Subject: Sprayer for melon and watermelon tunnels

We are a growers' cooperative. Our members still spray tunnels on foot with a lance, in heat and in the mist of what they spray. We want a radio-controlled spraying machine that drives up a furrow, sprays the crop on both sides and backs out, with the operator outside the spray. We need about 150 a year. We run and repair them ourselves, with ordinary workshop tools. We expect a middle-priced machine.

The furrows are near level, 750 mm wide at the bottom. Running straight, the machine may be 630 mm wide, 1.7 m long and 2.2 m high, and weigh 200 kg empty. It needs 80 mm of ground clearance, and a 25 mm clod under one wheel must not lift another. Walking pace is enough: 0.9 m/s.

It carries 150 litres and sprays at up to 8 bar. Melons need cover from 0.6 to 1.7 m above the ground, 2.5 m out to each side. For watermelons we want to lower the whole pattern by 200 mm by hand. Beside a tunnel wall, only one side sprays. Powders must not settle, and the tank must empty without tipping.

Our chargers are 24 V. Reckon on 1,250 W with everything running, for two hours per charge. Losing the radio, or pressing a stop button, must stop driving and spraying. A dead machine must still be pushable.

It must take the wheels of our harvest carts: 390 x 130 mm tyres, four M12 x 1.5 bolts on a 100 mm circle, 60 mm pilot. Spray hoses should use G3/8 threads, which we stock.

Everything gets wet with dew, mud and chemicals. The filter must come out with the tank full, and batteries and pump must be changeable without taking the tank off.

**Design reasoning**

**What the furrow allows**

The machine is narrow, and nearly half its laden weight is liquid. With 180 kg empty and 150 kg in the tank, I have 330 kg, or 3,240 N, on four cart wheels. Three cases govern: pulling through soft soil, one front wheel meeting a post, and liquid running to one end.

The furrow sets the track. I choose 420 mm between tyre middles, so 550 mm over the tyres. At full lock the front wheels swing out to about 650 mm, which still leaves 50 mm a side in 750 mm.

**Where 150 litres go**

A plain box above the wheels is the simple tank. Over 436 x 856 mm inside it needs 402 mm of height, and its liquid centres about 608 mm up. Stretched to the length limit it comes down to about 573 mm, but its broad flat floor leaves the last litres spread out of the pump's reach. I let a trough down between the wheels instead. The tank becomes T-shaped: 440 mm wide above 405 mm, 236 mm wide below, 860 mm long, top at 802 mm. That holds about 160 litres gross and brings the liquid's centre to about 560 mm. The ledges clear the 390 mm tyres by 15 mm. The trough's floor falls 3 degrees, 45 mm over its length, to an outlet at the tail.

A moulded plastic tank would resist the chemicals too, but it needs a mould for 150 a year and a separate frame for the spray pipes. I take 2 mm stainless 304, laser-cut, folded and TIG welded, so the uprights weld straight to its rear wall. A baffle with six holes ties the side walls and slows the surge.

**Driving and steering**

Skid steering would save the front axle. But the rear wheels carry most of the load, so the machine would pivot about them and drag the front wheels sideways: 0.8 x 700 N x 0.81 m is about 450 N m. At this track that asks about 1,080 N of push on one side and as much pull on the other, over 200 N m per side, and it tears up the furrow. I steer the front wheels and drive the rear ones.

Soft soil at a rolling resistance of 0.15 takes 486 N, or 95 N m at the wheels. A bought 24 V, 800 W transaxle gives 4.8 N m x 32 x 0.88 = 135 N m, and 175 N m at the controller's limit. At 1,600 rpm the wheels turn at 50 rpm, or 1.02 m/s. It has a differential and a spring brake that holds 4 x 32 = 128 N m. A pull handle on the hood releases the brake for pushing.

A rigid front axle would hang a wheel over every clod. Mine is a 50 x 30 x 4 mm S355 tube rocking 4 degrees each way, which takes almost 30 mm of difference across the track. It lands on solid bolsters. With one wheel against a post, peak thrust is 175/0.195 = 897 N, and at 210 mm that twists the axle with 188 N m. The pivot's bronze bushes sit about 59 mm apart, so each takes 3,200 N on 16 x 16 mm, or 12.5 MPa. This is why the pedestals stand 80 mm apart. That is steady thrust only: a full machine meeting the post at 1.02 m/s brings 172 J, and this blow on bushes, pins and beam must be worked out before release.

Turning both front wheels on the spot needs roughly 0.8 x 700 N x 0.08 m = 45 N m. A bought 1,500 N screw actuator has at least 72 mm of lever over its travel, so it gives 108 N m. Its screw locks itself. The steering arms point at the middle of the rear axle, so the wheels roll round nearly one centre.

Pivot pins are hardened stainless 420, 16 mm thick, each held by a small plate in a slot. One screw frees a pin when the bushes wear.

**A chassis that opens from the sides**

Two 40 mm square rails carry a folded 3 mm S235 tub, a battery box and the hood. The rails are sawn, the sheets are laser-cut and folded, and the welded frame is powder coated, which needs no dies at this volume. The rails' undersides, at 95 mm, set the ground clearance. The tub's walls are slotted so that the transaxle drops in from above, and a 6 mm gusset under each wall carries the tail past its slot. I estimate 165 MPa there in a 2.5 g jolt with a kerb's blow, still to be tested.

Two 12.8 V, 100 Ah batteries lie low between front and rear wheels and slide out sideways through doors. The pump comes out through a window in the right wall, once the right rear wheel is off.

**From tank to leaf**

Ten nozzles, five a side at 345 mm pitch, take 9 L/min at 5 bar and 11.4 at 8. A 400 W diaphragm pump gives 18 and 16. The surplus leaves the regulator through a pipe with six 2.5 mm jets along the trough, so stirring needs no second motor. An acetal block at the tail holds the strainer and one solenoid valve per side. A shut-off valve under the tank lets the strainer out of a full machine.

Each boom is a 16 x 1.5 mm stainless pipe in two clamps with wing screws. The upper clamps sit in the lowest of their four slots. Higher up they would steady the pipes better, but even one slot up a nozzle would meet the clamp after 148 mm of lowering on the left and 183 mm on the right. At worst, with the boom right up, 1,009 mm stands free. A 3 g sideways jolt then gives about 15 N m, and over 227 mm³ that is some 65 MPa. A full pipe has 0.14 bar of head between end nozzles; each nozzle's check holds 0.7 bar, so shut booms do not drip.

**Stopping, wiring and hoses**

The stop button is in series with the contactor's coil, and the control board drops that coil when the radio is lost. Either way drive and pump lose power, the valves shut and the brake sets. The brake's feed also runs through the contactor, because a coasting motor could otherwise hold it off. Cables leave the hood through slit grommets; those for the tail run between the batteries and unplug at their units. Hoses end in swivel nuts or swivel elbows, G3/8 on the spray side.

**Assembly**

The chassis is welded and painted, then takes front axle, valve block, transaxle, pump and electrics. The batteries slide in, and the finished tank comes down onto rubber strips and four shimmed feet. Wheels, booms, hoses, battery doors and lids follow.

**Check against the brief**

- Width: met, 567 mm running straight, including the left hose loop.
- Length: met, about 1,520 mm over the hoses.
- Height: met, under 1,980 mm with the booms right up and the top nozzles shut.
- Empty mass: met, 180 kg by estimate; to be weighed.
- Clods: met, almost 30 mm against 25.
- Clearance: 95 mm under the rails on unloaded tyres, so their squash may take 15 mm at most. It must be measured full, and sets the tyre pressure. How low the hose loops hang with the booms lowered is to be tested.
- Speed: met, 1.02 m/s.
- Tank and pressure: met, 150 litres in 160 gross, and 16 L/min pumped at 8 bar for the nozzles' 11.4.
- Height of cover: met by nozzle position, from 535 mm or lower to 1,880 mm or higher. Evenness and the 2.5 m reach are to be tested.
- Lowering: met by hand. With the wing screws slack, the booms come down 228 mm left and 263 mm right.
- One-sided spraying, cart wheels and G3/8 hoses: met, with a valve per side, 390 x 130 mm tyres, four M12 x 1.5 bolts on 100 mm, a 59.9 mm pilot, and G3/8 at both ends of each boom's hose.
- Stopping: the button's circuit is drawn. The board's program isn't in the model yet; it must be written, and both stops tried.
- Operator outside the spray: by radio, whose reach along a wet tunnel is to be tested.
- 24 V charging: open. It needs chargers that suit LiFePO4 batteries and give up to 10 A; the growers must be asked whether theirs do.
- Pushing: the brake comes off by hand. The steering stays locked until a clevis pin is pulled. The effort, 486 N plus the gears' drag for a full machine in soft soil, is to be tested. Drained first, it takes 265 N plus that drag; how many people may push is a question for the growers.
- Stirring: to be tested with powders.
- Dew, mud and chemicals: to be tested, above all the foam seals of the hood.
- Emptying: met through the floor outlet. The side drain cock alone leaves a little under a litre.
- Run time: not secured. 2,560 Wh / 1,250 W = 2.05 hours, but only with new batteries run flat. With the drive at its rated 42 A and the pump at 17 A it would be under 1.7 hours. Ageing will eat that margin, so batteries of more capacity must go in.
- Service: met, though the pump costs a wheel removal. Screws and nuts take common spanners, keys and screwdrivers; changing pressed bushes and bearings in a vice is still to be tried.
- Price: not costed, so a middle price isn't shown; parts and labour must be priced at 150 a year.

The weakest point is balance. Half full, with the liquid run to the tail, I estimate that the front wheels lift at 199 N m. The drive peaks at 175. The gears' losses help the brake, so one of 6 N m could reach 6 x 32/0.88 = 218 N m, enough to raise the nose in a stop while backing out. I take a 4 N m brake, which stays at 4 x 32/0.88 = 145 N m. Before release a half-full machine must have started forwards and stopped in reverse with its front wheels down. This is a machine for level furrows, and it should take ramps empty.

design.py (build123d, millimetres) builds the pieces and their assembly, and ends with product, the parts list, where each made piece names the folder of its shop programs. Its other words: bodies: what moves as one, the first standing still; joins: how the copies of a body hold; joints: a tree, each at 0 in the pose drawn; holds_by: the pair that keeps a setting, or hand, or load; stops: copies that meet at the end of a range; loops: pins that close a linkage; couples: gears, screws, belts and cables; rolls: how it runs on the floor; cables: drawn only; order: each copy with the way it comes from, and how far; show: about six seconds of the product at work; along: threaded on before the wire is fixed; carries: the load of its use; yearly: how many are made in a year; spec: the ratings, loads, sizes and flows of such a product; drives: what moves each axis; tools: tool points with their payload; unit: two parts of one bought reducer or screw. Part 1 of 4:

FILE: design.py
"""Radio-controlled furrow sprayer for greenhouses. +y is forward (hood), +x the right side, z up from the ground.

The sheets of the two weldments, chassis and tank, are drawn at their height above the ground.
"""
import math

from build123d import *


# ---------------------------------------------------------------- running gear
WHEELBASE, TRACK, TYRE_R = 810, 420, 195
FRONT_Y, REAR_Y, AXLE_Z = WHEELBASE / 2, -WHEELBASE / 2, TYRE_R
TYRE_W, TREAD_BLOCKS, TREAD_GROOVES = 130, 56, (-35, -12, 12, 35)
RIM_LIP_R, RIM_SEAT_R, RIM_WELL_R, RIM_INSIDE, RIM_W, RIM_T, DISC_T = 118, 101, 87, 95, 110, 2.5, 4
WHEEL_PCD, WHEEL_PILOT, WHEEL_BOLTS = 100, 60, 4  # standard wheel face 4 x 100 with a 60 pilot
WHEEL_BOLT_D, WHEEL_BOLT_PITCH, WHEEL_BOLT_L, WHEEL_CONE = 12, 1.5, 20, 60  # standard wheel bolt M12 x 1.5 with a 60 degree cone
RIM_HOLE, DIMPLE_D, DIMPLE_H = 14, 26, 7  # the rim's raised bolt seats
HUB_FLANGE_D, HUB_FLANGE_T, HUB_D = 130, 12, WHEEL_PILOT - 0.1
FRONT_HUB_IN, FRONT_HUB_OUT, FRONT_HUB_BORE = -35, 24, 42  # from the wheel face
REAR_HUB_IN, REAR_HUB_OUT, REAR_HUB_BOSS = -24, 32, 44  # from the wheel face
SHAFT_D, BEARING_D, BEARING_W, SPACER_L, SPACER_D, SPACER_BORE = 20, 47, 14, 26, 26, 20.5  # sealed bearing 6204-2RS C3
HUB_SEAT_D = BEARING_D - 0.02  # N7: the outer rings turn under the load
HUB_LAND = SPACER_L - 0.1  # shorter than the spacer, so that the axle nut can't load the balls
KEY_W, KEY_L, KEYWAY_TO, AXLE_THREAD = 6, 50, 12.8, 14  # two keys DIN 6885 in each rear hub
WHEEL_FACE = TRACK / 2 - DISC_T / 2

# ---------------------------------------------------------------- chassis
PLATE, FLOOR_Z, BODY_HALF, BODY_TOP, TAIL_Y, TAIL_TOP = 3, 135, 125, 345, -680, 292
INSIDE_HALF, FLOOR_TOP = BODY_HALF - PLATE, FLOOR_Z + PLATE
RAIL, RAIL_WALL, RAIL_X, RAIL_REAR, RAIL_FRONT = 40, 2, 50, -500, 520
CROSS_YS, CROSS_L, VENT_D = (REAR_Y, -160, 70, 480), 2 * RAIL_X - RAIL, 5
BOX_REAR, BOX_FRONT, BOX_HALF, BOX_TOP = -192, 104, 234, 342
BOX_Y, BOX_L = (BOX_REAR + BOX_FRONT) / 2, BOX_FRONT - BOX_REAR
LID_T, LID_LIP, LID_IN, LID_PLAY = 1.5, 21, 127, 0.4
DOOR_IN, DOOR_STUDS, STUD_D = 170, [(185, -100), (185, 100)], 6  # the boxes' outer walls come off
LID_STUD_X, LID_SCREW_X, LID_SCREW_Z = 140, 212, 331  # a lid slides onto two shoulder screws, and one screw at the front locks it
UPSTAND_H, LID_SEAL, LID_SEAL_GAP = 14, (BOX_L - 2, 10, 6), 4  # foam between a lid's upstand and the tank, squeezed by a third
SHOULDER_D, SHOULDER_L, SHOULDER_SLOT = 7, 2.5, 7.5  # shoulder screw DIN 923 M5
DRAIN_D, TRAY_DRAINS = 8, [(0, -75), (0, 75), *((x, y) for x in (-120, 120) for y in (-130, 130))]
NOTCH_HALF, NOTCH_ZS, CRADLE_T = 121, (317.5, 333), 7.5  # the tank's belly lies on rubber in these notches and on the tail panel
LUG_Y, LUG_W, LUG_TOP, LUG_OUT = -635, 40, 351, 163
TUB_SEAM = -20  # the tub is too deep to fold in one piece
AXLE_SLOT, STRAINER_HOLE = 48, 44
GUSSET_X, GUSSET_L, GUSSET_H, GUSSET_T, GUSSET_RUN = 115, 260, 36, 6, 44
SERVICE_AT, SERVICE_WINDOW, COVER, COVER_T = (-566, 222), (180, 134), (222, 154), 2  # pump and valves come out through the right wall
COVER_SCREWS, COVER_STUDS = ([(end * 100, z) for z in (-38, 38)] for end in (-1, 1))  # the cover slides onto two shoulder screws behind the tyre
SADDLE_X, SADDLE_W, SADDLE_T, SADDLE_R, SADDLE_HALF, SADDLE_TOP, SADDLE_BOLT = 107, 30, 5, 7.5, 63, 169, 37
HOOD_REAR, HOOD_BROW, HOOD_NOSE, HOOD_TOP, NOSE_Z, CHIN_Z = 156, 430, 497, 560, 465, 393
ARCH_TOP, ARCH_BACK, ARCH_KNEE_Z = 105, 212, 290  # clears the tyre at full lock with the axle rocked to its stop
SHELF_Y, DECK_Z, GUARD_HALF, GUARD_KNEES = 114, 405, 70, (360, 315)
DECK_TOP, LINER_X = DECK_Z + PLATE, 62
GASKET_T, GASKET_GAP = 3, 2  # closed-cell foam, squeezed by a third down to its spacer rings
HATCH_T, HATCH_FRONT, HATCH_WINDOW, HATCH_Y, FRAME_T, FRAME_FRONT = 2, 426, (204, 228), 293, 6, 429
HATCH_SCREWS = [(x, HATCH_Y + y) for x in (-111, 0, 111) for y in (-123, 0, 123) if x or y]
GRIP_X, GRIP_W, GRIP_H = -55, 50, 22  # the hatch is lifted by a tab
FRAME_Z = HOOD_TOP - HATCH_T - GASKET_GAP - FRAME_T
SLOPE = Plane((0, (HOOD_BROW + HOOD_NOSE) / 2, (HOOD_TOP + NOSE_Z) / 2), x_dir=(1, 0, 0), z_dir=(0, HOOD_TOP - NOSE_Z, HOOD_NOSE - HOOD_BROW))
PANEL_HOLE, PANEL_THREAD = 22.3, 22  # standard 22 mm panel hole
PANEL, PANEL_WINDOW, PANEL_SCREWS = (232, 100), (190, 68), [(x, y) for x in (-107, 107) for y in (-36, 36)]
PANEL_SPOTS = {"meter": (15, -17), "charge": (-75, 17), "isolator": (45, 17), "stop": (75, -17), "aerial": (-45, -17), "release": (-15, 17)}

# ---------------------------------------------------------------- front axle, all
BEAM_H, BEAM_W, BEAM_WALL, BEAM_HALF = 50, 30, 4, 112
BOLSTER_H, BOLSTER_W, BOLSTER_HALF = 30, 20, 70
PIVOT_SPAN, PEDESTAL_T, PIN_ACCESS = 80, 6, 30  # the wide span takes the blow on one wheel
KINGPIN_X, PIN_D, PIN_PLAY, PIN_CHAMFER = 140, 16, 0.05, 1  # solid pins in reamed holes
PIN_TIP, PIN_HEAD, PIN_SLOT, PIN_SLOT_R, PIN_FLAT = 2, 9, 4, 0.5, 5  # a pin's ends beyond its plates; its slot's width, corner, and floor from the axis
KEEPER_T, KEEPER_L, KEEPER_W, KEEPER_SCREW = 3, 25, 22, 20  # the keeper lies in the slot, so a pin neither turns nor walks
BUSH_D, BUSH_L, BUSH_FLANGE_D, BUSH_FLANGE, SLEEVE_D, SLEEVE_HOLE = 20, 16, 28, 2, 28, 28.2
SHIM_D, SHIM_T, END_PLAY = 22, 1, 0.2  # each pivot goes in with 1.2 to spare; a shim chosen from 0.3 to 1.8 then sets its end play
FORK_T, FORK_L, FORK_R, FORK_TAIL = 8, 62, 18, 22
KNUCKLE_IN, KNUCKLE_OUT, KNUCKLE_COLLAR, STUB_THREAD_L = 15, 25, 26, 23
ARM_T, ARM_W, ARM_L, ARM_SET, ARM_PIN, ANCHOR_X = 8, 26, 85, 15, 10, 93  # arms point at the rear axle's middle
TIE_ROD_L, TIE_ROD_AF, TIE_TAP, TIE_DRILL, BALL_W = 188, 17, 22, 27, 14
CLEVIS, CLIP_D, CLIP_T, STROKE = 24, 8, 1, (-28, 30)  # 20 degrees of lock each way
ACTUATOR_SOCKET = (39, 0, 70)
CLEVIS_PIN_D, CLEVIS_PIN_L, CLEVIS_HEAD_D, CLEVIS_HEAD_H = ARM_PIN - PIN_PLAY, CLEVIS + 4, 14, 3
CLEVIS_GROOVE, CLEVIS_GROOVE_W = CLEVIS + 0.2, CLIP_T + 0.05
SLEEVE_ENDS, KNUCKLE_ENDS = ((BUSH_FLANGE + (END_PLAY - gap) / 2, (gap - END_PLAY) / 2 - BUSH_FLANGE - SHIM_T) for gap in (PIVOT_SPAN, BEAM_H))
SLEEVE_L, KNUCKLE_H = (high - low for low, high in (SLEEVE_ENDS, KNUCKLE_ENDS))
KINGPIN_GRIP, PIVOT_GRIP = BEAM_H + 2 * FORK_T, PIVOT_SPAN + 2 * PEDESTAL_T
STUB_SHOULDER = WHEEL_FACE + FRONT_HUB_IN - KINGPIN_X
STUB_SEAT_END = STUB_SHOULDER + 2 * BEARING_W + SPACER_L - 1
EYE_X, ACTUATOR_X = KINGPIN_X - ARM_SET, ANCHOR_X - ARM_SET
ACTUATOR_L = EYE_X + ACTUATOR_X
BOLSTER_DROP = AXLE_Z - FLOOR_Z - BOLSTER_H
ROCK = math.degrees(math.atan2(BOLSTER_DROP, BOLSTER_HALF) - math.asin(BEAM_H / 2 / math.hypot(BOLSTER_DROP, BOLSTER_HALF)))
RELIEF_W, RELIEF_D = 3, {14: 11}  # thread relief, at the diameter of DIN 76

# ---------------------------------------------------------------- transaxle, all
PINION_1, WHEEL_1, PINION_2, WHEEL_2 = 12.5, 80, 19.5, 97.5  # pitch diameters, 6.4 x 5 = 32 to 1
COUNTER_Y = (PINION_2 + WHEEL_2) / 2
MOTOR_Y = COUNTER_Y + (PINION_1 + WHEEL_1) / 2
CASE_X0, CASE_X1, CASE_R, CASE_WALL, DIFF_X, AXLE_END, HALF_SHAFT_D = 20, 90, 55, 4, 63, 180, 25
MOTOR_D, MOTOR_X0, BRAKE_X0, MOTOR_SOCKET, PAD_T = 108, -85, -117, 34, 10
RELEASE_X, RELEASE_ANCHOR, RELEASE_R = -101, -68, 97  # the brake's lever stands up inside the tub, and a cable from the hood pulls it

# ---------------------------------------------------------------- tank
SKIN, TANK_HALF, TANK_REAR, TANK_FRONT = 2, 220, -750, 110
TANK_TOP, TANK_EAVE, ROOF_HALF, TANK_STEP, BELLY_HALF = 802, 746, 130, 405, 118
BELLY_FRONT_Z, BELLY_FALL, SEAM_GAP = 340, 3, 0.15  # the floor falls 3 degrees to the tail
TANK_L = TANK_FRONT - TANK_REAR - 2 * SKIN
TANK_FLOOR = Plane((0, TANK_FRONT, BELLY_FRONT_Z), x_dir=(1, 0, 0)).rotated((BELLY_FALL, 0, 0))
BAFFLE_Y, BAFFLE_TOP, BAFFLE_HOLE = -250, 736, 80
FILLER_Y, FILLER_D, FILLER_FLANGE, FILLER_PCD, FILLER_SCREWS = -450, 200, 246, 231, 6  # standard 200 filler
FOOT_W, FOOT_L, FOOT_H, FOOT_HOLE, FOOT_X, FOOT_PAD_T, FOOT_PAD_L = 40, 43, 38, 27, 92, 4, 30
FOOT_SLOT, FOOT_SHIM_T = 19, 2  # crossed slots take up 5 each way; shims of 0 to 4 go in once the belly lies on its rubber
PORT_D, PORT_PITCH, PORT_CORE, PORT_L = 16.66, 1.337, 15.25, 10  # G3/8, ISO 228; each fitting seals by a captive ring in its face
WIDE_D, WIDE_PITCH, WIDE_CORE, WIDE_L = 20.96, 1.814, 19.1, 12  # G1/2, ISO 228: the suction line and the two valves
SOCKET_D, SOCKET_L, SOCKET_SPIGOT, OUTLET_D, OUTLET_SPIGOT = 26, 12, 20, 32, 25
OUTLET_X, OUTLET_Y, DRAIN_Z, SIGHT_ZS, BREATHER_AT = -95, -715, 322, (314, 780), (20, -700)
FLOAT_X, FLOAT_Z, FLOAT_SOCKET, FLOAT_LEAD_Z = 50, 372, 14, 440
STIRRER_X, STIRRER_TOP, STIRRER_KNEE, STIRRER_LOW = 85, 680, 18, 360  # the regulator's surplus runs down this pipe and sweeps the trough
STIRRER_D, STIRRER_WALL, STIRRER_R = 20, 2, 50
JET_D, JET_DIP, JET_YS = 2.5, 20, [-80 - 120 * k for k in range(6)]
JET_WAY = (-math.cos(math.radians(JET_DIP)), 0, -math.sin(math.radians(JET_DIP)))
HOOK, HOOK_EYE, HOOK_EYE_D, HOOK_THROAT, HOOK_YS = (22, 26), (12, -13), 15, 12, [80 - 220 * k for k in range(4)]

# ---------------------------------------------------------------- booms
UPRIGHT_X, UPRIGHT_W, UPRIGHT_D, UPRIGHT_WALL, UPRIGHT_FOOT, UPRIGHT_TOP = 130, 20, 50, 2, 410, 1203
SLOT_RUN, SLOT_PITCH, SLOT_WIDTHS = 11, 80, (11, 18.3)  # the inner wall passes a clamp's stud, the outer one its shank
UPRIGHT_HOLES, LOW_HOLES = [1180 - SLOT_PITCH * k for k in range(4)], [575 - SLOT_PITCH * k for k in range(2)]
BOOM_X, BOOM_Y, PIPE_D, PIPE_WALL, PIPE_BELOW, PIPE_ABOVE = 200, TANK_REAR - UPRIGHT_D / 2, 16, 1.5, 44, 16
NOZZLES, NOZZLE_PITCH, BOOM_ZS = 5, 345, {-1: 500, 1: 535}  # height of the lowest nozzle, left and right
CLAMP_ZS = {-1: (LOW_HOLES[0], UPRIGHT_HOLES[-1]), 1: (LOW_HOLES[0], UPRIGHT_HOLES[-1])}  # the lowest upper slots let the booms down by over 200
CLAMP_STUD, CLAMP_STUD_L, CLAMP_SHANK, CLAMP_D, CLAMP_NECK, CLAMP_L, CLAMP_BORE, CLAMP_SCREW = 10, 36, 18, 24, 46, 82, 16.2, 8
CLAMP_SHOULDER = UPRIGHT_WALL - UPRIGHT_W  # it bears on the inner wall, so the nut can't dent the tube
CLAMP_REACH = BOOM_X - UPRIGHT_X - UPRIGHT_W / 2
FEED_HOLE, PLUG_HEAD, PLUG_L, PLUG_D = 7, 2, 6, 12.6
UNION_D, UNION_L, UNION_LAP, UNION_TAP, UNION_CORE, UNION_WAY = 22, 34, 12, 12, 15, 10
UNION_BORE = PIPE_D + 0.15  # gap for the silver braze
NOZZLE_H, NOZZLE_EAR, NOZZLE_REACH, TIP_SEAT = 20, 13.5, 34, 24
CHECK_D, CHECK_L, CHECK_AT = 7, 10, 14  # anti-drip check in each nozzle body
PIPE_TOP = (NOZZLES - 1) * NOZZLE_PITCH + PIPE_ABOVE

# ---------------------------------------------------------------- manifold and pump
PORT_Z, SUCTION_X, FEED_X, RETURN_X, PORT_HOLE, SUCTION_HOLE, MANIFOLD_SCREW_X = 170, -75, 25, 75, 28, 34, 100
PORT_XS = (-FEED_X, FEED_X, RETURN_X)
MANIFOLD_HALF, MANIFOLD_D, MANIFOLD_LOW, MANIFOLD_HIGH = 110, 60, -22, 40  # from the ports' line
TOWER_X, TOWER_HIGH = -48, 80  # the strainer's end stands higher
GALLERY_Z, GALLERY_D, WAY_D, PORT_TAP, PORT_DRILL, WIDE_TAP, WIDE_DRILL = 23, 11.5, 10, 11, 15, 13, 18
CAVITY_DEPTH, SEAT_DEPTH, ORIFICE_D, PILOT_D, VALVE_LIFT = 26, 22, 6, 1, 3
ORING_BORE, ORING_CORD, ORING_DEPTH, GROOVE_D, GROOVE_W = 7.5, 1.5, 29.5, 7.7, 2.1  # the O-ring on each valve's nose, and its groove
LEAD_IN_D, LEAD_IN_ANGLE = 11.5, 60  # the cone that leads this ring into its reamed way
VALVE_WAY_DEPTH = MANIFOLD_HIGH + 4  # the reamer runs out below the ports' line
STRAINER_D, STRAINER_PITCH, STRAINER_CORE, STRAINER_TOP, SCREW_TAP, SCREW_DRILL = 33, 1.5, 31.5, 64, 15, 19
MANIFOLD_Y, WAY_DEPTH = TAIL_Y + PLATE, MANIFOLD_D / 2 + 4
GALLERY_Y = MANIFOLD_Y + MANIFOLD_D / 2
PUMP_Y, PUMP_D, PUMP_HALF, MOUNT_H, PUMP_FEET = -530, 100, 112, 12, [(x, y) for x in (-90, 90) for y in (-30, 30)]
PUMP_SOLE = -MOUNT_H - PUMP_D / 2
PUMP_Z = FLOOR_TOP - PUMP_SOLE
PUMP_INLET, PUMP_OUTLET, PUMP_PLUG = (60, 0, PUMP_D / 2), (90, -PUMP_D / 2, -7), (-5, 50, 32)
PUMP_HOSE_RISE = 70  # the pressure hose arches between pump and manifold

# ---------------------------------------------------------------- electrics, all
BATTERY, BATTERY_X, POST_AT = (175, 278, 175), 137.5, (62, 114)  # case LB3, EN 50342
TERMINAL_D, TERMINAL_POCKET, TERMINAL_SUNK, LUG_REACH = 8, 20, 14, 22  # tapped terminals M8, sunk below the case's top
HOLD_DOWN, HOLD_DOWN_BOLT, POST_D, POST_SPIGOT = (170, 100), 35, 14, 8.8
BATTERY_PLAY, BATTERY_PAD = 0.5, (100, 30, 9)  # the foam pad on the door keeps a battery against the hold-down's lips
BATTERY_GUIDE = (150, 30, (BOX_L - BATTERY[1]) / 2 - PLATE - BATTERY_PLAY)
BATTERY_Z, BATTERY_TOP = FLOOR_TOP + BATTERY[2] / 2, FLOOR_TOP + BATTERY[2]
HOLD_Z, LEAD_Z, TERMINAL_Z = BATTERY_TOP + BATTERY_PLAY, BATTERY_TOP + 6, BATTERY_TOP - TERMINAL_SUNK
LANES, LANE_STEP, DUCT, DUCT_Z, DUCT_Y = (-30, -12, 12, 30), 14, (82, 34), 285, 195
GROMMET_HOLE, STEER_LEAD_AT = 22, (40, 470)  # the holes pass the plugs, and the grommets are slit
CONTROLLER_AT, CONTROLLER_HOLES = (58, 320), [(x, y) for x in (-30, 30) for y in (-71, 71)]
FUSE_AT, FUSE_HOLES = (78, 212), [(0, -24), (0, 24)]
CONTACTOR_AT, CONTACTOR_HOLES = (-74, 211), [(0, -24), (0, 24)]
RECEIVER_AT, BOARD_AT, BOARD, BOARD_T, STANDOFF_L = (-50, 414), (-48, 308), (100, 140), 1.6, 15
BOARD_HOLES = [(x, y) for x in (-45, 45) for y in (-65, 0, 65)]
BOARD_PLUGS = {"power": (-26, -60), "pump": (26, -60), "valves": (-41, -16), "coil": (-42, 30),
               "stop": (-41, 46), "supply": (-28, 62), "meter": (-10, 63), "receiver": (8, 63), "float": (28, 63),
               "controller": (43, 44), "steering": (42, 18)}
ON_DECK = [(at[0] + x, at[1] + y) for at, holes in ((CONTROLLER_AT, CONTROLLER_HOLES), (FUSE_AT, FUSE_HOLES), (CONTACTOR_AT, CONTACTOR_HOLES)) for x, y in holes]

CLEAR = {4: 4.5, 5: 5.5, 6: 6.6, 10: 11}  # clearance holes, ISO 273
HEX = {6: (10, 4), 10: (16, 6.4)}  # ISO 4017: across flats, head
LOCK_NUT = {6: (10, 5.2, 7), 10: (16, 8.4, 11.4), 14: (21, 12.8, 17)}  # ISO 7040: across flats, hexagon, height
WASHER = {10: (10.5, 20, 2), 14: (15, 28, 2.5)}  # ISO 7089
LOCK_WASHER, GASKET_SPACER = (10.7, 21, 2), (5.3, 8)  # wedge-lock pair M10: bore, outside, thickness; spacer ring M5
WELD_NUT, WELD_NUT_COLLAR, WELD_NUT_HOLE = (17, 8), (12.4, 1.15), 12.5  # DIN 929 M10: across flats, height; its centring collar, and the hole for it
CLINCH_HOLE, STANDOFF_HOLE, BLIND_NUT_HOLE = 6.4, 4.2, 7

SIDES, BASE, CUT = (-1, 1), (Align.CENTER, Align.CENTER, Align.MIN), Mode.SUBTRACT
UP, DOWN, RIGHT, LEFT, AHEAD, BACK = (0, 0, 1), (0, 0, -1), (1, 0, 0), (-1, 0, 0), (0, 1, 0), (0, -1, 0)


# ================================================================ modelling helpers
def outline(corners, plane=Plane.XY):
    """A sketch through corners (u, v), or (u, v, radius) where one is round."""
    with BuildSketch(plane) as face:
        Polygon(*[c[:2] for c in corners], align=None)
        for u, v, radius in (c for c in corners if len(c) == 3):
            fillet(face.vertices().sort_by_distance((u, v, 0))[0], radius)
    return face.sketch


def folded(points, t, plane=Plane.XZ, radius=None):
    """The section of a bent sheet: t thick to the left of the points; the inside radius is t, unless given."""
    inside, outside = radius or t, (radius or t) + t
    ways = [(Vector(b) - Vector(a)).normalized() for a, b in zip(points, points[1:])]
    near, far = [], []
    for point, a, b in zip(points, [ways[0], *ways], [*ways, ways[-1]]):
        shift, turn = Vector(-a.Y - b.Y, a.X + b.X) * (t / (1 + a.dot(b))), a.cross(b).Z
        radii = [(), ()] if abs(turn) < 1e-6 else [(outside,), (inside,)] if turn > 0 else [(inside,), (outside,)]
        near.append((*point, *radii[0]))
        far.append((point[0] + shift.X, point[1] + shift.Y, *radii[1]))
    return outline(near + far[::-1], plane)


def mirrored(half):
    """The corners of a right half, followed by those of the left."""
    return half + [(-u, *rest) for u, *rest in half[::-1]]


def turned(corners, mode=Mode.ADD):
    """Revolves corners (radius, z) about z."""
    revolve(outline(corners, Plane.XZ), Axis.Z, mode=mode)


def rod(d, start, way, length, mode=Mode.ADD):
    with Locations(Plane(start, z_dir=way)):
        Cylinder(d / 2, length, align=BASE, mode=mode)


def bore(d, start, way, depth):
    rod(d, start, way, depth, CUT)


def block(xs, ys, zs, mode=Mode.ADD):
    with Locations((min(xs), min(ys), min(zs))):
        Box(max(xs) - min(xs), max(ys) - min(ys), max(zs) - min(zs), align=Align.MIN, mode=mode)


def hexagon(flats, z, height):
    with BuildSketch(Plane.XY.offset(z)) as face:
        RegularPolygon(flats / 2, 6, major_radius=False)
    extrude(face.sketch, height)


def box_section(w, h, wall, plane=Plane.XY):
    with BuildSketch(plane) as face:
        RectangleRounded(w, h, 2 * wall)
        RectangleRounded(w - 2 * wall, h - 2 * wall, wall, mode=CUT)
    return face.sketch


def ring(inside, outside, length):
    with BuildPart() as part:
        Cylinder(outside / 2, length, align=BASE)
        Hole(inside / 2)
    return part.part


def circle_of(diameter, count, first=0):
    return [(diameter / 2 * math.cos(a), diameter / 2 * math.sin(a)) for a in (math.radians(first + 360 * k / count) for k in range(count))]


def at(origin, z=UP, x=None):
    """A place: the piece's z along z, its x along x."""
    return Plane(origin, x_dir=x or (AHEAD if abs(z[0]) > 0.9 else RIGHT), z_dir=z).location


def floor_z(y):
    """The underside of the tank's floor."""
    return BELLY_FRONT_Z - (TANK_FRONT - y) * math.tan(math.radians(BELLY_FALL))


# ================================================================ chassis
def make_rail():
    with BuildPart() as part:
        extrude(box_section(RAIL, RAIL, RAIL_WALL), RAIL_FRONT - RAIL_REAR)
    return part.part


def make_cross_member():
    with BuildPart() as part:
        extrude(box_section(RAIL, RAIL, RAIL_WALL), CROSS_L / 2, both=True)
        bore(VENT_D, (0, 0, 0), RIGHT, RAIL)
    return part.part


def make_bolster():
    """A solid block on each rail: it spaces the pedestals, and the rocking beam lands flat on its sloping top. +x is outboard."""
    half, rise = BOLSTER_W / 2, BOLSTER_W * math.tan(math.radians(ROCK))
    with BuildPart() as part:
        extrude(outline([(-half, 0), (half, 0), (half, BOLSTER_H), (-half, BOLSTER_H + rise)], Plane.XZ), PIVOT_SPAN / 2, both=True)
    return part.part


def make_pedestal():
    with BuildPart() as part:
        with BuildSketch():
            with Locations((0, FLOOR_Z - AXLE_Z)):
                Rectangle(2 * BOLSTER_HALF, DECK_Z - FLOOR_Z, align=(Align.CENTER, Align.MIN))
            with Locations((0, 115)):
                RectangleRounded(90, 130, 20, mode=CUT)
            Circle(PIN_D / 2, mode=CUT)
            with Locations((0, KEEPER_SCREW)):
                Circle(6 / 2, mode=CUT)
        extrude(amount=PEDESTAL_T)
    return part.part


def foot_slot(top, way):
    """Cuts the slot for a tank foot's bolt through a plate, from its upper face."""
    with BuildSketch(Plane(top, x_dir=way)) as slot:
        SlotOverall(FOOT_SLOT, CLEAR[10])
    extrude(slot.sketch, -PLATE, mode=CUT)


def tub_half(side):
    """A wall with its lug and its share of the floor; origin on the rear axle's line."""
    corner = [(TUB_SEAM, FLOOR_Z), (side * BODY_HALF, FLOOR_Z)]
    wall = [*corner, (side * BODY_HALF, BODY_TOP)][::side]
    lug = [*corner, (side * BODY_HALF, LUG_TOP - PLATE), (side * LUG_OUT, LUG_TOP - PLATE)][::side]
    with BuildPart() as part:
        extrude(folded(wall, PLATE, Plane.XZ.offset(REAR_Y - MANIFOLD_Y)), BOX_REAR - MANIFOLD_Y, dir=AHEAD)
        extrude(folded(lug, PLATE, Plane.XZ.offset(REAR_Y - LUG_Y)), LUG_W / 2, both=True)
        with BuildSketch(Plane.YZ):
            with Locations((0, BODY_TOP)):
                SlotCenterToCenter(2 * (BODY_TOP - AXLE_Z), AXLE_SLOT, rotation=90)
        extrude(amount=BODY_HALF, both=True, mode=CUT)
        foot_slot((side * (BELLY_HALF + FOOT_HOLE), LUG_Y - REAR_Y, LUG_TOP), AHEAD)
        for x, y in PUMP_FEET:
            if x * side > 0:
                bore(CLEAR[6], (x, PUMP_Y + y - REAR_Y, FLOOR_Z), UP, PLATE)
    return part.part


def make_left_tub():
    with BuildPart() as part:
        add(tub_half(-1))
        bore(STRAINER_HOLE, (SUCTION_X, GALLERY_Y - REAR_Y, FLOOR_Z), UP, PLATE)
    return part.part


def make_right_tub():
    with BuildPart() as part:
        add(tub_half(1))
        with BuildSketch(Plane.YZ):
            with Locations((SERVICE_AT[0] - REAR_Y, SERVICE_AT[1])):
                RectangleRounded(*SERVICE_WINDOW, 12)
                with Locations(COVER_SCREWS):
                    Circle(CLINCH_HOLE / 2)
                with Locations(COVER_STUDS):
                    Circle(5 / 2)
        extrude(amount=BODY_HALF, mode=CUT)
    return part.part


def make_service_cover():
    with BuildPart() as part:
        with BuildSketch():
            RectangleRounded(*COVER, 6)
            with Locations(COVER_SCREWS):
                Circle(CLEAR[5] / 2, mode=CUT)
            with Locations([(COVER[0] / 2, z) for _, z in COVER_STUDS]):
                SlotCenterToCenter(COVER[0] - 2 * COVER_STUDS[0][0] + 2, SHOULDER_SLOT, mode=CUT)
        extrude(amount=COVER_T)
    return part.part


def make_tail_panel():
    with BuildPart() as part:
        extrude(outline(mirrored([(BODY_HALF, FLOOR_Z, 2 * PLATE), (BODY_HALF, TAIL_TOP)]), Plane.XZ), PLATE, dir=AHEAD)
        bore(SUCTION_HOLE, (SUCTION_X, 0, PORT_Z), AHEAD, PLATE)
        for x in PORT_XS:
            bore(PORT_HOLE, (x, 0, PORT_Z), AHEAD, PLATE)
        for side in SIDES:
            bore(CLEAR[6], (side * MANIFOLD_SCREW_X, 0, PORT_Z), AHEAD, PLATE)
    return part.part


def make_saddle():
    """Welded to floor and wall; the legs' corners clear the tub's bend."""
    half, foot = SADDLE_W / 2, FLOOR_TOP - SADDLE_TOP
    with BuildPart() as part:
        extrude(folded(mirrored([(SADDLE_HALF, foot), (SADDLE_HALF, 0)]), SADDLE_T, Plane.YZ, SADDLE_R), half, both=True)
        chamfer(part.edges().filter_by(Axis.Y).group_by(Axis.Z)[0], PLATE + 1)
        with Locations((0, -SADDLE_BOLT), (0, SADDLE_BOLT)):
            Hole(WELD_NUT_HOLE / 2, SADDLE_T)
    return part.part


def make_axle_gusset():
    """Under the tub's wall, it carries the tail's weight past the axle's slot and the service window. Origin on the floor's underside."""
    half = GUSSET_L / 2
    with BuildPart() as part:
        extrude(outline(mirrored([(half - GUSSET_RUN, -GUSSET_H, 20), (half, -GUSSET_T), (half, 0)]), Plane.YZ), GUSSET_T, dir=RIGHT)
    return part.part


def make_battery_tray():
    """Flat, so that the batteries slide out sideways; the studs' heads lie flush."""
    with BuildPart() as part:
        with BuildSketch(Plane.XY.offset(FLOOR_Z)):
            Rectangle(2 * (BOX_HALF - 2 * PLATE), BOX_L - 2 * PLATE)
            with Locations((0, -HOLD_DOWN_BOLT), (0, HOLD_DOWN_BOLT)):
                Circle(POST_SPIGOT / 2 + 0.15, mode=CUT)
            with Locations(mirrored(DOOR_STUDS)):
                Circle(STUD_D / 2, mode=CUT)
            with Locations(TRAY_DRAINS):
                Circle(DRAIN_D / 2, mode=CUT)
        extrude(amount=PLATE)
    return part.part


def make_battery_door():
    """Two nuts hold its flange under the tray, and the lid's lip holds its top."""
    under = FLOOR_Z - PLATE
    with BuildPart() as part:
        extrude(folded([(DOOR_IN, under), (BOX_HALF, under), (BOX_HALF, BOX_TOP)], PLATE), BOX_L / 2, both=True)
        for x, y in DOOR_STUDS:
            bore(CLEAR[6], (x, y, under), UP, PLATE)
    return part.part


def bulkhead(notch_z, nut_xs=()):
    with BuildPart() as part:
        edge = BOX_HALF - PLATE - 0.5
        half = [(edge, FLOOR_Z, 2 * PLATE), (edge, BOX_TOP), (NOTCH_HALF, BOX_TOP), (NOTCH_HALF, notch_z, PLATE)]
        extrude(outline(mirrored(half), Plane.XZ), PLATE, dir=AHEAD)
        with BuildSketch(Plane.XZ):
            with Locations((0, DUCT_Z)):
                RectangleRounded(*DUCT, 8)
            with Locations([(side * LID_STUD_X, LID_SCREW_Z) for side in SIDES]):
                Circle(5 / 2)
        extrude(amount=-PLATE, mode=CUT)
        for x in nut_xs:
            bore(CLINCH_HOLE, (x, 0, LID_SCREW_Z), AHEAD, PLATE)
    return part.part


def make_rear_bulkhead():
    return bulkhead(NOTCH_ZS[0])


def make_front_bulkhead():
    return bulkhead(NOTCH_ZS[1], (-LID_SCREW_X, LID_SCREW_X))


def make_cradle_strip():
    """Origin on the plate's edge."""
    half = BELLY_HALF - 4
    with BuildPart() as part:
        block((-half, half), (-4.5, 4.5), (-8, CRADLE_T))
        block((-half, half), (-PLATE / 2, PLATE / 2), (-8, 0), CUT)
    return part.part


def make_battery_lid():
    """Origin on top, at the lips' inner end. The upstand turns the tank's run-off outward."""
    reach, half = BOX_HALF + 0.5 + LID_T - LID_IN, BOX_L / 2 + LID_PLAY + LID_T
    upstand, level = BELLY_HALF + LID_SEAL_GAP + LID_T - LID_IN, LID_SCREW_Z - BODY_TOP
    with BuildPart() as part:
        extrude(folded([(reach, -LID_LIP), (reach, 0), (0, 0)], LID_T), half - 2 * LID_T, both=True)
        extrude(folded(mirrored([(half, -LID_LIP), (half, 0)]), LID_T, Plane.YZ), reach - 2 * LID_T, dir=RIGHT)
        extrude(folded([(0, 0), (upstand, 0), (upstand, UPSTAND_H)], LID_T), half - 2 * LID_T, both=True)
        with BuildSketch(Plane.XZ):
            with Locations((0, level)):
                SlotCenterToCenter(2 * (LID_STUD_X - LID_IN + 1), SHOULDER_SLOT)
            with Locations((LID_SCREW_X - LID_IN, level)):
                Circle(CLEAR[5] / 2)
        extrude(amount=half, both=True, mode=CUT)
    return part.part


def make_lid_seal():
    with BuildPart() as part:
        Box(*LID_SEAL, align=BASE)
    return part.part


def make_hold_down():
    """Both batteries slide in under it, up to its two lips."""
    lip = HOLD_DOWN[1] / 2 + 2 * PLATE
    with BuildPart() as part:
        with BuildSketch():
            RectangleRounded(*HOLD_DOWN, 10)
        extrude(amount=PLATE)
        extrude(folded(mirrored([(lip, -13), (lip, PLATE)]), PLATE, Plane.YZ), BATTERY_X - BATTERY[0] / 2 - 0.5, both=True)
        with Locations((0, -HOLD_DOWN_BOLT), (0, HOLD_DOWN_BOLT)):
            Hole(CLEAR[6] / 2)
    return part.part


def make_battery_post():
    """Carries the hold-down; origin on the tray, in which its spigot is welded."""
    top = HOLD_Z - FLOOR_TOP
    with BuildPart() as part:
        turned([(0, -PLATE), (POST_SPIGOT / 2, -PLATE), (POST_SPIGOT / 2, 0), (POST_D / 2, 0), (POST_D / 2, top), (0, top)])
        bore(6, (0, 0, top), DOWN, SCREW_TAP)
        bore(5, (0, 0, top), DOWN, SCREW_DRILL)
    return part.part


def make_battery_guide():
    with BuildPart() as part:
        Box(*BATTERY_GUIDE, align=BASE)
    return part.part


def make_battery_pad():
    with BuildPart() as part:
        Box(*BATTERY_PAD, align=BASE)
    return part.part


def make_hood_side():
    with BuildPart() as part:
        arch = [(FRONT_Y - ARCH_BACK, FLOOR_Z), (FRONT_Y - ARCH_BACK, ARCH_KNEE_Z, 120), (FRONT_Y - ARCH_TOP, CHIN_Z, 120), (HOOD_NOSE, CHIN_Z)]
        corners = [(HOOD_NOSE, NOSE_Z, 2 * PLATE), (HOOD_BROW, HOOD_TOP), (HOOD_REAR, HOOD_TOP), (HOOD_REAR, LUG_TOP, PLATE), (BOX_FRONT, LUG_TOP), (BOX_FRONT, FLOOR_Z)]
        extrude(outline(arch + corners, Plane.YZ), PLATE, dir=RIGHT)
    return part.part


def make_liner():
    """Closes the wheel arch, and ties the rail to the bulkhead, the pedestal and the deck."""
    front, step = FRONT_Y - PIVOT_GRIP / 2, HOOD_REAR + 2 * PLATE
    with BuildPart() as part:
        corners = [(BOX_FRONT, FLOOR_Z), (front, FLOOR_Z), (front, DECK_Z), (step, DECK_Z), (step, NOTCH_ZS[0], 20), (BOX_FRONT, NOTCH_ZS[0])]
        extrude(outline(corners, Plane.YZ), PLATE, dir=RIGHT)
        with BuildSketch(Plane.YZ):  # the tie rod's window
            with Locations((FRONT_Y - ARM_L - 12, AXLE_Z + 11)):
                RectangleRounded(76, 44, 10)
        extrude(amount=PLATE, mode=CUT)
    return part.part


def make_hood_back():
    """Its shelf carries the tank's front feet."""
    with BuildPart() as part:
        extrude(folded([(HOOD_REAR, HOOD_TOP), (HOOD_REAR, LUG_TOP), (SHELF_Y, LUG_TOP)], PLATE, Plane.YZ), INSIDE_HALF, both=True)
        for side in SIDES:
            foot_slot((side * FOOT_X, TANK_FRONT + FOOT_HOLE, LUG_TOP), RIGHT)
        bore(GROMMET_HOLE, (FLOAT_X, HOOD_REAR, FLOAT_LEAD_Z), AHEAD, PLATE)
    return part.part


def make_hood_nose():
    """The slope carries the control panel; a narrow tongue runs down to the rails and guards the steering."""
    guard = RAIL_FRONT + PLATE
    with BuildPart() as part:
        line = [(guard, FLOOR_Z - RAIL), (guard, GUARD_KNEES[1]), (HOOD_NOSE, GUARD_KNEES[0]), (HOOD_NOSE, NOSE_Z), (HOOD_BROW, HOOD_TOP)]
        extrude(folded(line, PLATE, Plane.YZ), INSIDE_HALF, both=True)
        for side in SIDES:
            block((side * GUARD_HALF, side * BODY_HALF), (HOOD_BROW, guard), (0, CHIN_Z), CUT)
        with BuildSketch(SLOPE):
            RectangleRounded(*PANEL_WINDOW, 8)
            with Locations(PANEL_SCREWS):
                Circle(CLINCH_HOLE / 2)
        extrude(amount=-PLATE, mode=CUT)
        with BuildSketch(Plane.XZ.offset(-guard)):  # passes the pivot pin, and the driver for its keeper
            with Locations((0, AXLE_Z + KEEPER_SCREW / 2)):
                SlotCenterToCenter(KEEPER_SCREW, PIN_ACCESS, rotation=90)
        extrude(amount=PLATE, mode=CUT)
    return part.part


def make_control_panel():
    """Its switches are fitted and wired on the bench."""
    with BuildPart() as part:
        with BuildSketch():
            RectangleRounded(*PANEL, 6)
            with Locations(list(PANEL_SPOTS.values())):
                Circle(PANEL_HOLE / 2, mode=CUT)
            with Locations(PANEL_SCREWS):
                Circle(CLEAR[5] / 2, mode=CUT)
        extrude(amount=PLATE)
    return part.part


def make_panel_gasket():
    with BuildPart() as part:
        with BuildSketch():
            RectangleRounded(*PANEL, 6)
            RectangleRounded(*PANEL_WINDOW, 8, mode=CUT)
            with Locations(PANEL_SCREWS):
                Circle(GASKET_SPACER[1] / 2, mode=CUT)
        extrude(amount=GASKET_T)
    return part.part


def make_deck():
    with BuildPart() as part:
        with BuildSketch():
            Polygon(*mirrored([(INSIDE_HALF, HOOD_REAR + PLATE), (INSIDE_HALF, HOOD_NOSE - PLATE)]), align=None)
            with Locations((0, DUCT_Y)):
                RectangleRounded(*DUCT, 8, mode=CUT)
            with Locations(STEER_LEAD_AT):
                Circle(GROMMET_HOLE / 2, mode=CUT)
            with Locations(ON_DECK):
                Circle(CLINCH_HOLE / 2, mode=CUT)
            with Locations(BOARD_AT), Locations(BOARD_HOLES):
                Circle(STANDOFF_HOLE / 2, mode=CUT)
        extrude(amount=PLATE)
    return part.part


def hatch_plate(margin, front, t, hole, window):
    """Frame, gasket and lid share one pattern of holes. The frame has no margin: it is welded in all round."""
    rear = HOOD_REAR + PLATE + margin
    with BuildPart() as part:
        with BuildSketch() as plan:
            with Locations((0, (rear + front) / 2)):
                Rectangle(2 * (INSIDE_HALF - margin), front - rear)
            if margin:
                fillet(plan.vertices(), 4)
            if window:
                with Locations((0, HATCH_Y)):
                    RectangleRounded(*HATCH_WINDOW, 6, mode=CUT)
            with Locations(HATCH_SCREWS):
                Circle(hole / 2, mode=CUT)
        extrude(amount=t)
    return part.part


def make_hatch_frame():
    return hatch_plate(0, FRAME_FRONT, FRAME_T, 5, True)


def make_hatch_gasket():
    return hatch_plate(1, HATCH_FRONT, GASKET_T, GASKET_SPACER[1], True)


def make_hatch():
    """The grip is folded up from the rear edge, between two reliefs."""
    rear, relief = HOOD_REAR + PLATE + 1, 3 * HATCH_T
    with BuildPart() as part:
        add(hatch_plate(1, HATCH_FRONT, HATCH_T, CLEAR[5], False))
        block((GRIP_X - GRIP_W / 2 - HATCH_T, GRIP_X + GRIP_W / 2 + HATCH_T), (rear, rear + relief), (0, HATCH_T), CUT)
        extrude(folded([(rear, GRIP_H), (rear, 0), (rear + relief, 0)], HATCH_T, Plane.YZ.offset(GRIP_X)), GRIP_W / 2, both=True)
        fillet(part.edges().filter_by(Axis.Y).group_by(Axis.Z)[-1], 5)
    return part.part


# ================================================================ front axle
def make_axle_beam():
    with BuildPart() as part:
        extrude(box_section(BEAM_W, BEAM_H, BEAM_WALL, Plane.YZ), BEAM_HALF, both=True)
        bore(SLEEVE_HOLE, (0, -BEAM_W, 0), AHEAD, 2 * BEAM_W)
    return part.part


def make_pivot_sleeve():
    inner, outer = BUSH_D / 2, SLEEVE_D / 2
    with BuildPart() as part:
        turned([(inner + 0.5, 0), (outer - 0.5, 0), (outer, 0.5), (outer, SLEEVE_L - 0.5), (outer - 0.5, SLEEVE_L),
                (inner + 0.5, SLEEVE_L), (inner, SLEEVE_L - 0.5), (inner, 0.5)])
    return part.part


def make_fork_plate():
    """Origin on the kingpin; the tail laps the beam."""
    with BuildPart() as part:
        with BuildSketch():
            Circle(FORK_R)
            Polygon((0, FORK_R), (-FORK_L, FORK_TAIL / 2), (-FORK_L, -FORK_TAIL / 2), (0, -FORK_R), align=None)
            Circle(PIN_D / 2, mode=CUT)
            with Locations((-KEEPER_SCREW, 0)):
                Circle(6 / 2, mode=CUT)
        extrude(amount=FORK_T)
    return part.part


def threaded_end(d, start, length):
    """Corners of a relief, a thread and its lead chamfer, from the shoulder at start to the axis."""
    root, end = RELIEF_D[d] / 2, start + length
    return [(root, start), (root, start + RELIEF_W), (d / 2, start + RELIEF_W), (d / 2, end - 1.5), (d / 2 - 1.5, end), (0, end)]


def make_knuckle():
    """The stub axle runs along z, the kingpin along x."""
    seat = SHAFT_D / 2
    with BuildPart() as part:
        block(KNUCKLE_ENDS, (-BEAM_W / 2, BEAM_W / 2), (-KNUCKLE_IN, KNUCKLE_OUT))
        turned([(0, KNUCKLE_OUT), (KNUCKLE_COLLAR / 2, KNUCKLE_OUT), (KNUCKLE_COLLAR / 2, STUB_SHOULDER), (seat, STUB_SHOULDER),
                (seat, STUB_SEAT_END - 1), (seat - 1, STUB_SEAT_END), *threaded_end(AXLE_THREAD, STUB_SEAT_END, STUB_THREAD_L)])
        with Locations(at((KNUCKLE_ENDS[1], 0, 0), RIGHT), at((KNUCKLE_ENDS[0], 0, 0), LEFT)):
            CounterSinkHole(BUSH_D / 2, BUSH_D / 2 + 0.5, KNUCKLE_H, 90)
    return part.part


def make_steering_arm():
    """Origin in the middle of the welded edge."""
    eye, half = (-ARM_SET, ARM_L - BEAM_W / 2), ARM_W / 2
    with BuildPart() as part:
        with BuildSketch():
            Polygon((-half, 0), (half, 0), (eye[0] + half, eye[1]), (eye[0] - half, eye[1]), align=None)
            with Locations(eye):
                Circle(half)
                Circle(ARM_PIN / 2, mode=CUT)
        extrude(amount=ARM_T / 2, both=True)
    return part.part


def kept_pin(grip):
    """Origin on the outer face of the plate that carries the keeper; the slot looks along x."""
    r, tip = (PIN_D - PIN_PLAY) / 2, -grip - PIN_TIP
    with BuildPart() as part:
        turned([(0, tip), (r - PIN_CHAMFER, tip), (r, tip + PIN_CHAMFER), (r, PIN_HEAD - PIN_CHAMFER), (r - PIN_CHAMFER, PIN_HEAD), (0, PIN_HEAD)])
        with BuildSketch(Plane.XZ):
            with Locations((PIN_FLAT, KEEPER_T / 2)):
                RectangleRounded(PIN_D, PIN_SLOT, PIN_SLOT_R, align=(Align.MIN, Align.CENTER))
        extrude(amount=PIN_D, both=True, mode=CUT)
    return part.part


def make_kingpin():
    return kept_pin(KINGPIN_GRIP)


def make_pivot_pin():
    return kept_pin(PIVOT_GRIP)


def make_keeper():
    """Origin on the pin's axis."""
    with BuildPart() as part:
        with BuildSketch():
            with Locations((PIN_FLAT + 0.2 + KEEPER_L / 2, 0)):
                RectangleRounded(KEEPER_L, KEEPER_W, 2)
            with Locations((KEEPER_SCREW, 0)):
                Circle(CLEAR[6] / 2, mode=CUT)
        extrude(amount=KEEPER_T)
    return part.part


def make_clevis_pin():
    shank, groove_end = CLEVIS_PIN_D / 2, CLEVIS_GROOVE + CLEVIS_GROOVE_W
    with BuildPart() as part:
        turned([(0, -CLEVIS_HEAD_H), (CLEVIS_HEAD_D / 2, -CLEVIS_HEAD_H), (CLEVIS_HEAD_D / 2, 0), (shank, 0), (shank, CLEVIS_GROOVE),
                (CLIP_D / 2, CLEVIS_GROOVE), (CLIP_D / 2, groove_end), (shank, groove_end), (shank, CLEVIS_PIN_L - 0.8),
                (shank - 0.8, CLEVIS_PIN_L), (0, CLEVIS_PIN_L)])
    return part.part


def make_tie_rod():
    with BuildPart() as part:
        hexagon(TIE_ROD_AF, -TIE_ROD_L / 2, TIE_ROD_L)
        for end in SIDES:
            bore(10, (0, 0, end * TIE_ROD_L / 2), (0, 0, -end), TIE_TAP)
            bore(8.5, (0, 0, end * TIE_ROD_L / 2), (0, 0, -end), TIE_DRILL)
    return part.part


def make_rod_end():
    with BuildPart() as part:
        Cylinder(14, 10.5)
        rod(10, (0, 0, 0), RIGHT, 48)
        Sphere(9.55, mode=CUT)
    return part.part


def make_rod_end_ball():
    with BuildPart() as part:
        Sphere(9.5)
        Box(20, 20, BALL_W, mode=Mode.INTERSECT)
        Hole(ARM_PIN / 2)
    return part.part


def clevis(pin_x, way):
    """A fork round a steering arm; way points from the pin to the fork's root."""
    block((pin_x - way * 12, pin_x + way * 26), (-CLEVIS / 2, CLEVIS / 2), (-CLEVIS / 2, CLEVIS / 2))
    block((pin_x - way * 12, pin_x + way * 20), (-CLEVIS / 2, CLEVIS / 2), (-ARM_T / 2 - 0.5, ARM_T / 2 + 0.5), CUT)
    bore(ARM_PIN, (pin_x, 0, -CLEVIS), UP, 2 * CLEVIS)


def make_actuator_case():
    with BuildPart() as part:
        clevis(0, 1)
        with BuildSketch(Plane.YZ.offset(26)):
            with Locations((0, 20)):
                SlotCenterToCenter(40, 40, rotation=90)
        extrude(amount=26)
        rod(32, (52, 0, 0), RIGHT, 94)
        rod(38, (52, 0, 40), RIGHT, 78)
        rod(14, ACTUATOR_SOCKET, DOWN, 14)
        bore(20.1, (146, 0, 0), LEFT, 146 - 60 - STROKE[0])
    return part.part


def make_actuator_rod():
    with BuildPart() as part:
        rod(20, (60, 0, 0), RIGHT, ACTUATOR_L - 26 - 60)
        clevis(ACTUATOR_L, -1)
    return part.part


def make_bush():
    """Origin under the flange."""
    with BuildPart() as part:
        rod(BUSH_FLANGE_D, (0, 0, 0), UP, BUSH_FLANGE)
        chamfer(part.edges().sort_by(Axis.Z)[-1], 0.8)
        rod(BUSH_D + 0.045, (0, 0, 0), DOWN, BUSH_L)
        Hole(PIN_D / 2)
    return part.part

# ================================================================ wheels
def hub_outside(inner, outer, boss):
    """Corners of a hub from its inner end to its outer one; z = 0 is the wheel face."""
    rim, pilot = HUB_FLANGE_D / 2, HUB_D / 2
    return [(boss / 2 - 1, inner), (boss / 2, inner + 1), (boss / 2, -HUB_FLANGE_T), (rim - 1, -HUB_FLANGE_T), (rim, 1 - HUB_FLANGE_T),
            (rim, -1), (rim - 1, 0), (pilot, 0), (pilot, outer - 2), (pilot - 2, outer)]


def wheel_holes():
    with Locations(circle_of(WHEEL_PCD, WHEEL_BOLTS, 45)):
        Hole(WHEEL_BOLT_D / 2)


def cone_at(height):
    """The radius of a wheel bolt's cone, which starts from its thread at the wheel face."""
    return WHEEL_BOLT_D / 2 + height * math.tan(math.radians(WHEEL_CONE / 2))


def make_front_hub():
    seat, way, inner_seat = HUB_SEAT_D / 2, FRONT_HUB_BORE / 2, FRONT_HUB_IN + BEARING_W
    with BuildPart() as part:
        turned([*hub_outside(FRONT_HUB_IN, FRONT_HUB_OUT, HUB_D), (seat + 1, FRONT_HUB_OUT), (seat, FRONT_HUB_OUT - 1),
                (seat, inner_seat + HUB_LAND), (way, inner_seat + HUB_LAND), (way, inner_seat), (seat, inner_seat),
                (seat, FRONT_HUB_IN + 1), (seat + 1, FRONT_HUB_IN)])
        wheel_holes()
    return part.part


def make_rear_hub():
    seat = SHAFT_D / 2
    with BuildPart() as part:
        turned([*hub_outside(REAR_HUB_IN, REAR_HUB_OUT, REAR_HUB_BOSS), (seat + 0.5, REAR_HUB_OUT), (seat, REAR_HUB_OUT - 0.5),
                (seat, REAR_HUB_IN + 0.5), (seat + 0.5, REAR_HUB_IN)])
        block((-KEYWAY_TO, KEYWAY_TO), (-KEY_W / 2, KEY_W / 2), (REAR_HUB_IN, REAR_HUB_OUT), CUT)
        wheel_holes()
    return part.part


def make_bearing_spacer():
    return ring(SPACER_BORE, SPACER_D, SPACER_L)


def make_key():
    with BuildPart() as part:
        with BuildSketch(Plane.YZ.offset(SHAFT_D / 2 - 3.5)):
            SlotOverall(KEY_L, KEY_W, rotation=90)
        extrude(amount=KEY_W)
    return part.part


def make_tyre():
    bead, flank = RIM_INSIDE / 2, TYRE_W / 2
    with BuildPart() as part:
        with BuildSketch(Plane.XZ):
            with BuildLine():
                Polyline((RIM_SEAT_R, bead - 10), (RIM_SEAT_R, bead - 3), (RIM_SEAT_R + 3, bead), (RIM_LIP_R + 1, bead), (RIM_LIP_R + 3, bead + 8))
                ThreePointArc((RIM_LIP_R + 3, bead + 8), (150, flank), (166, flank - 2))
                Polyline((166, flank - 2), (168, flank - 0.5), (171, flank - 3))
                ThreePointArc((171, flank - 3), (183, 57), (190, 48))
                ThreePointArc((190, 48), (193.7, 24), (TYRE_R, 0))
                Line((TYRE_R, 0), (TYRE_R - 11, 0))
                Spline((TYRE_R - 11, 0), (178, 44), (150, flank - 6), (RIM_LIP_R + 3, bead - 4), (RIM_SEAT_R, bead - 10))
            make_face()
            mirror(about=Plane.XZ)
            with Locations([(TYRE_R - abs(z) / 12, z) for z in TREAD_GROOVES]):
                Rectangle(10, 4, mode=CUT)
        revolve(axis=Axis.Z)
        across = [(200, 70), (174, 70), (175, 58), (185, 46), (189.5, 14)]
        groove = extrude(outline(across + [(r, -z) for r, z in across[::-1]], Plane.XZ), 2, both=True, mode=Mode.PRIVATE)
        with PolarLocations(0, TREAD_BLOCKS, 180 / TREAD_BLOCKS):
            add(groove, mode=CUT)
    return part.part


def make_rim():
    half = [(RIM_LIP_R, -RIM_W / 2), (RIM_LIP_R, -RIM_INSIDE / 2), (RIM_SEAT_R, -RIM_INSIDE / 2), (RIM_SEAT_R, -27), (RIM_WELL_R, -19)]
    face, well = DISC_T / 2, RIM_WELL_R - 1
    with BuildPart() as part:
        revolve(folded(half + [(r, -z) for r, z in half[::-1]], RIM_T), Axis.Z)
        turned([(WHEEL_PILOT / 2, -face), (66, -face), (73, 3), (well - 5, -12), (well, -12), (well, -6), (well - 3, -6), (74, 8, 3),
                (65, face), (WHEEL_PILOT / 2 + 3, face), (WHEEL_PILOT / 2 + 3, 7), (WHEEL_PILOT / 2, 7)])
        with Locations([(x, y, face) for x, y in circle_of(WHEEL_PCD, WHEEL_BOLTS, 45)]):
            Cone(DIMPLE_D / 2 + 2, DIMPLE_D / 2 - 1, DIMPLE_H - DISC_T, align=BASE)
            with Locations((0, 0, DIMPLE_H - DISC_T)):
                CounterSinkHole(RIM_HOLE / 2, cone_at(DIMPLE_H), DIMPLE_H, WHEEL_CONE)
        add(make_tyre_valve(), mode=CUT)
    return part.part


def make_wheel_bolt():
    with BuildPart() as part:
        turned([(0, -WHEEL_BOLT_L), (cone_at(0), -WHEEL_BOLT_L), (cone_at(0), 0), (cone_at(8), 8), (cone_at(8), 10), (0, 10)])
        hexagon(17, 10, 10)
    return part.part


def make_tyre_valve():
    seat, way = (94, 0, 23), (-0.5, 0, 0.866)
    with BuildPart() as part:
        rod(11, seat, way, 14)
        rod(8, seat, way, 32)
    return part.part


# ================================================================ transaxle, a bought unit; origin in the middle of the rear axle
AXLE_BEARING_XS, COUNTER_BEARING_XS = (-AXLE_END + 8, CASE_X0 - 8, CASE_X1 - CASE_WALL, AXLE_END - 20), (CASE_X0 - 4, CASE_X1 - 14)
ROTOR_BEARING_XS = (MOTOR_X0 + 2, CASE_X0 - 10)


def make_transaxle_case():
    with BuildPart() as part:
        with BuildSketch(Plane.YZ.offset(CASE_X0)):
            with Locations((MOTOR_Y / 2, 0)):
                SlotCenterToCenter(MOTOR_Y, 2 * CASE_R)
        extrude(amount=CASE_X1 - CASE_X0)
        with BuildSketch(Plane.YZ.offset(CASE_X0 + CASE_WALL)):
            with Locations((MOTOR_Y / 2, 0)):
                SlotCenterToCenter(MOTOR_Y, 2 * (CASE_R - CASE_WALL))
        extrude(amount=CASE_X1 - CASE_X0 - 2 * CASE_WALL, mode=CUT)
        rod(56, (CASE_X0, 0, 0), LEFT, 12)
        rod(52, (CASE_X1, 0, 0), RIGHT, 10)
        rod(34, (CASE_X1 - CASE_WALL, COUNTER_Y, 0), LEFT, 10)
        rod(34, (CASE_X0, COUNTER_Y, 0), LEFT, 7)
        rod(10, (DIFF_X, COUNTER_Y, CASE_R), UP, 12)  # breather
        for side, root in zip(SIDES, (CASE_X0, CASE_X1)):
            way = (side, 0, 0)
            rod(44, (root, 0, 0), way, abs(side * AXLE_END - root))
            rod(56, (side * (AXLE_END - 28), 0, 0), way, 28)
            pad = [side * SADDLE_X + k * (SADDLE_W / 2 - 1) for k in SIDES]
            block(pad, (-SADDLE_BOLT - 11, SADDLE_BOLT + 11), (SADDLE_TOP - AXLE_Z, SADDLE_TOP - AXLE_Z + PAD_T))
            bore(BEARING_D, (side * (AXLE_END - 20), 0, 0), way, 20)
            for end in SIDES:
                bore(CLEAR[10], (side * SADDLE_X, end * SADDLE_BOLT, SADDLE_TOP - AXLE_Z), UP, PAD_T)
        bore(32, (-AXLE_END, 0, 0), RIGHT, 2 * AXLE_END)
        for x in AXLE_BEARING_XS[1:3]:
            bore(BEARING_D, (x, 0, 0), RIGHT, 12)
        bore(28, (COUNTER_BEARING_XS[0], COUNTER_Y, 0), RIGHT, COUNTER_BEARING_XS[1] + 8 - COUNTER_BEARING_XS[0])
        bore(20, (CASE_X0, MOTOR_Y, 0), RIGHT, CASE_WALL)
    return part.part


def half_shaft(length):
    """Origin on the wheel face; length reaches in to the side gear's nose."""
    seat, shaft = SHAFT_D / 2 - 0.01, HALF_SHAFT_D / 2 - 0.02
    with BuildPart() as part:
        turned([(0, -length), (9, -length), (17, 8 - length), (shaft, 8 - length), (shaft, REAR_HUB_IN), (seat, REAR_HUB_IN),
                (seat, REAR_HUB_OUT - 2), (seat - 1, REAR_HUB_OUT - 1), *threaded_end(AXLE_THREAD, REAR_HUB_OUT - 1, STUB_THREAD_L)])
        with Locations((0, 0, (REAR_HUB_IN + REAR_HUB_OUT) / 2)), PolarLocations(0, 2):
            add(make_key(), mode=CUT)
    return part.part


def make_left_half_shaft():
    return half_shaft(WHEEL_FACE + DIFF_X - 8)


def make_right_half_shaft():
    return half_shaft(WHEEL_FACE - DIFF_X - 8)


def make_axle_seal():
    """Lip seal 25 x 47 x 7; lip and rim are drawn at their free sizes."""
    lip, rim = HALF_SHAFT_D / 2 - 0.5, BEARING_D / 2 + 0.4
    with BuildPart() as part:
        turned([(rim, 0), (rim, 7), (rim - 2, 7), (rim - 2, 1.5), (lip + 3, 1.5), (lip + 2.5, 5.5), (lip + 1, 5.5), (lip, 4), (lip + 1.5, 0)])
    return part.part


def make_differential():
    """Carrier with the final wheel, the cross pin and two bevel pinions; teeth are drawn at their pitch surfaces."""
    with BuildPart() as part:
        turned([(HALF_SHAFT_D / 2 + 0.02, -20), (WHEEL_2 / 2 - 0.2, -20), (WHEEL_2 / 2 - 0.2, -2), (28, -2), (28, 20), (HALF_SHAFT_D / 2 + 0.02, 20),
                (HALF_SHAFT_D / 2 + 0.02, 16.2), (22, 16.2), (22, -16.2), (HALF_SHAFT_D / 2 + 0.02, -16.2)])
        rod(8, (-24, 0, 0), RIGHT, 48)
        with Locations(at((9.5, 0, 0), RIGHT), at((-9.5, 0, 0), LEFT)):
            Cone(7.5, 13.5, 6, align=BASE)
    return part.part


def make_countershaft():
    start, end = COUNTER_BEARING_XS[0] + 0.5, COUNTER_BEARING_XS[1] + 7.5
    with BuildPart() as part:
        rod(11.96, (0, 0, start), UP, end - start)
        rod(WHEEL_1 - 0.4, (0, 0, CASE_X0 + 6), UP, 13)
        rod(PINION_2 - 0.4, (0, 0, DIFF_X - 21), UP, 20)
        rod(16, (0, 0, CASE_X0 + 4.2), UP, COUNTER_BEARING_XS[1] - CASE_X0 - 4.4)
    return part.part
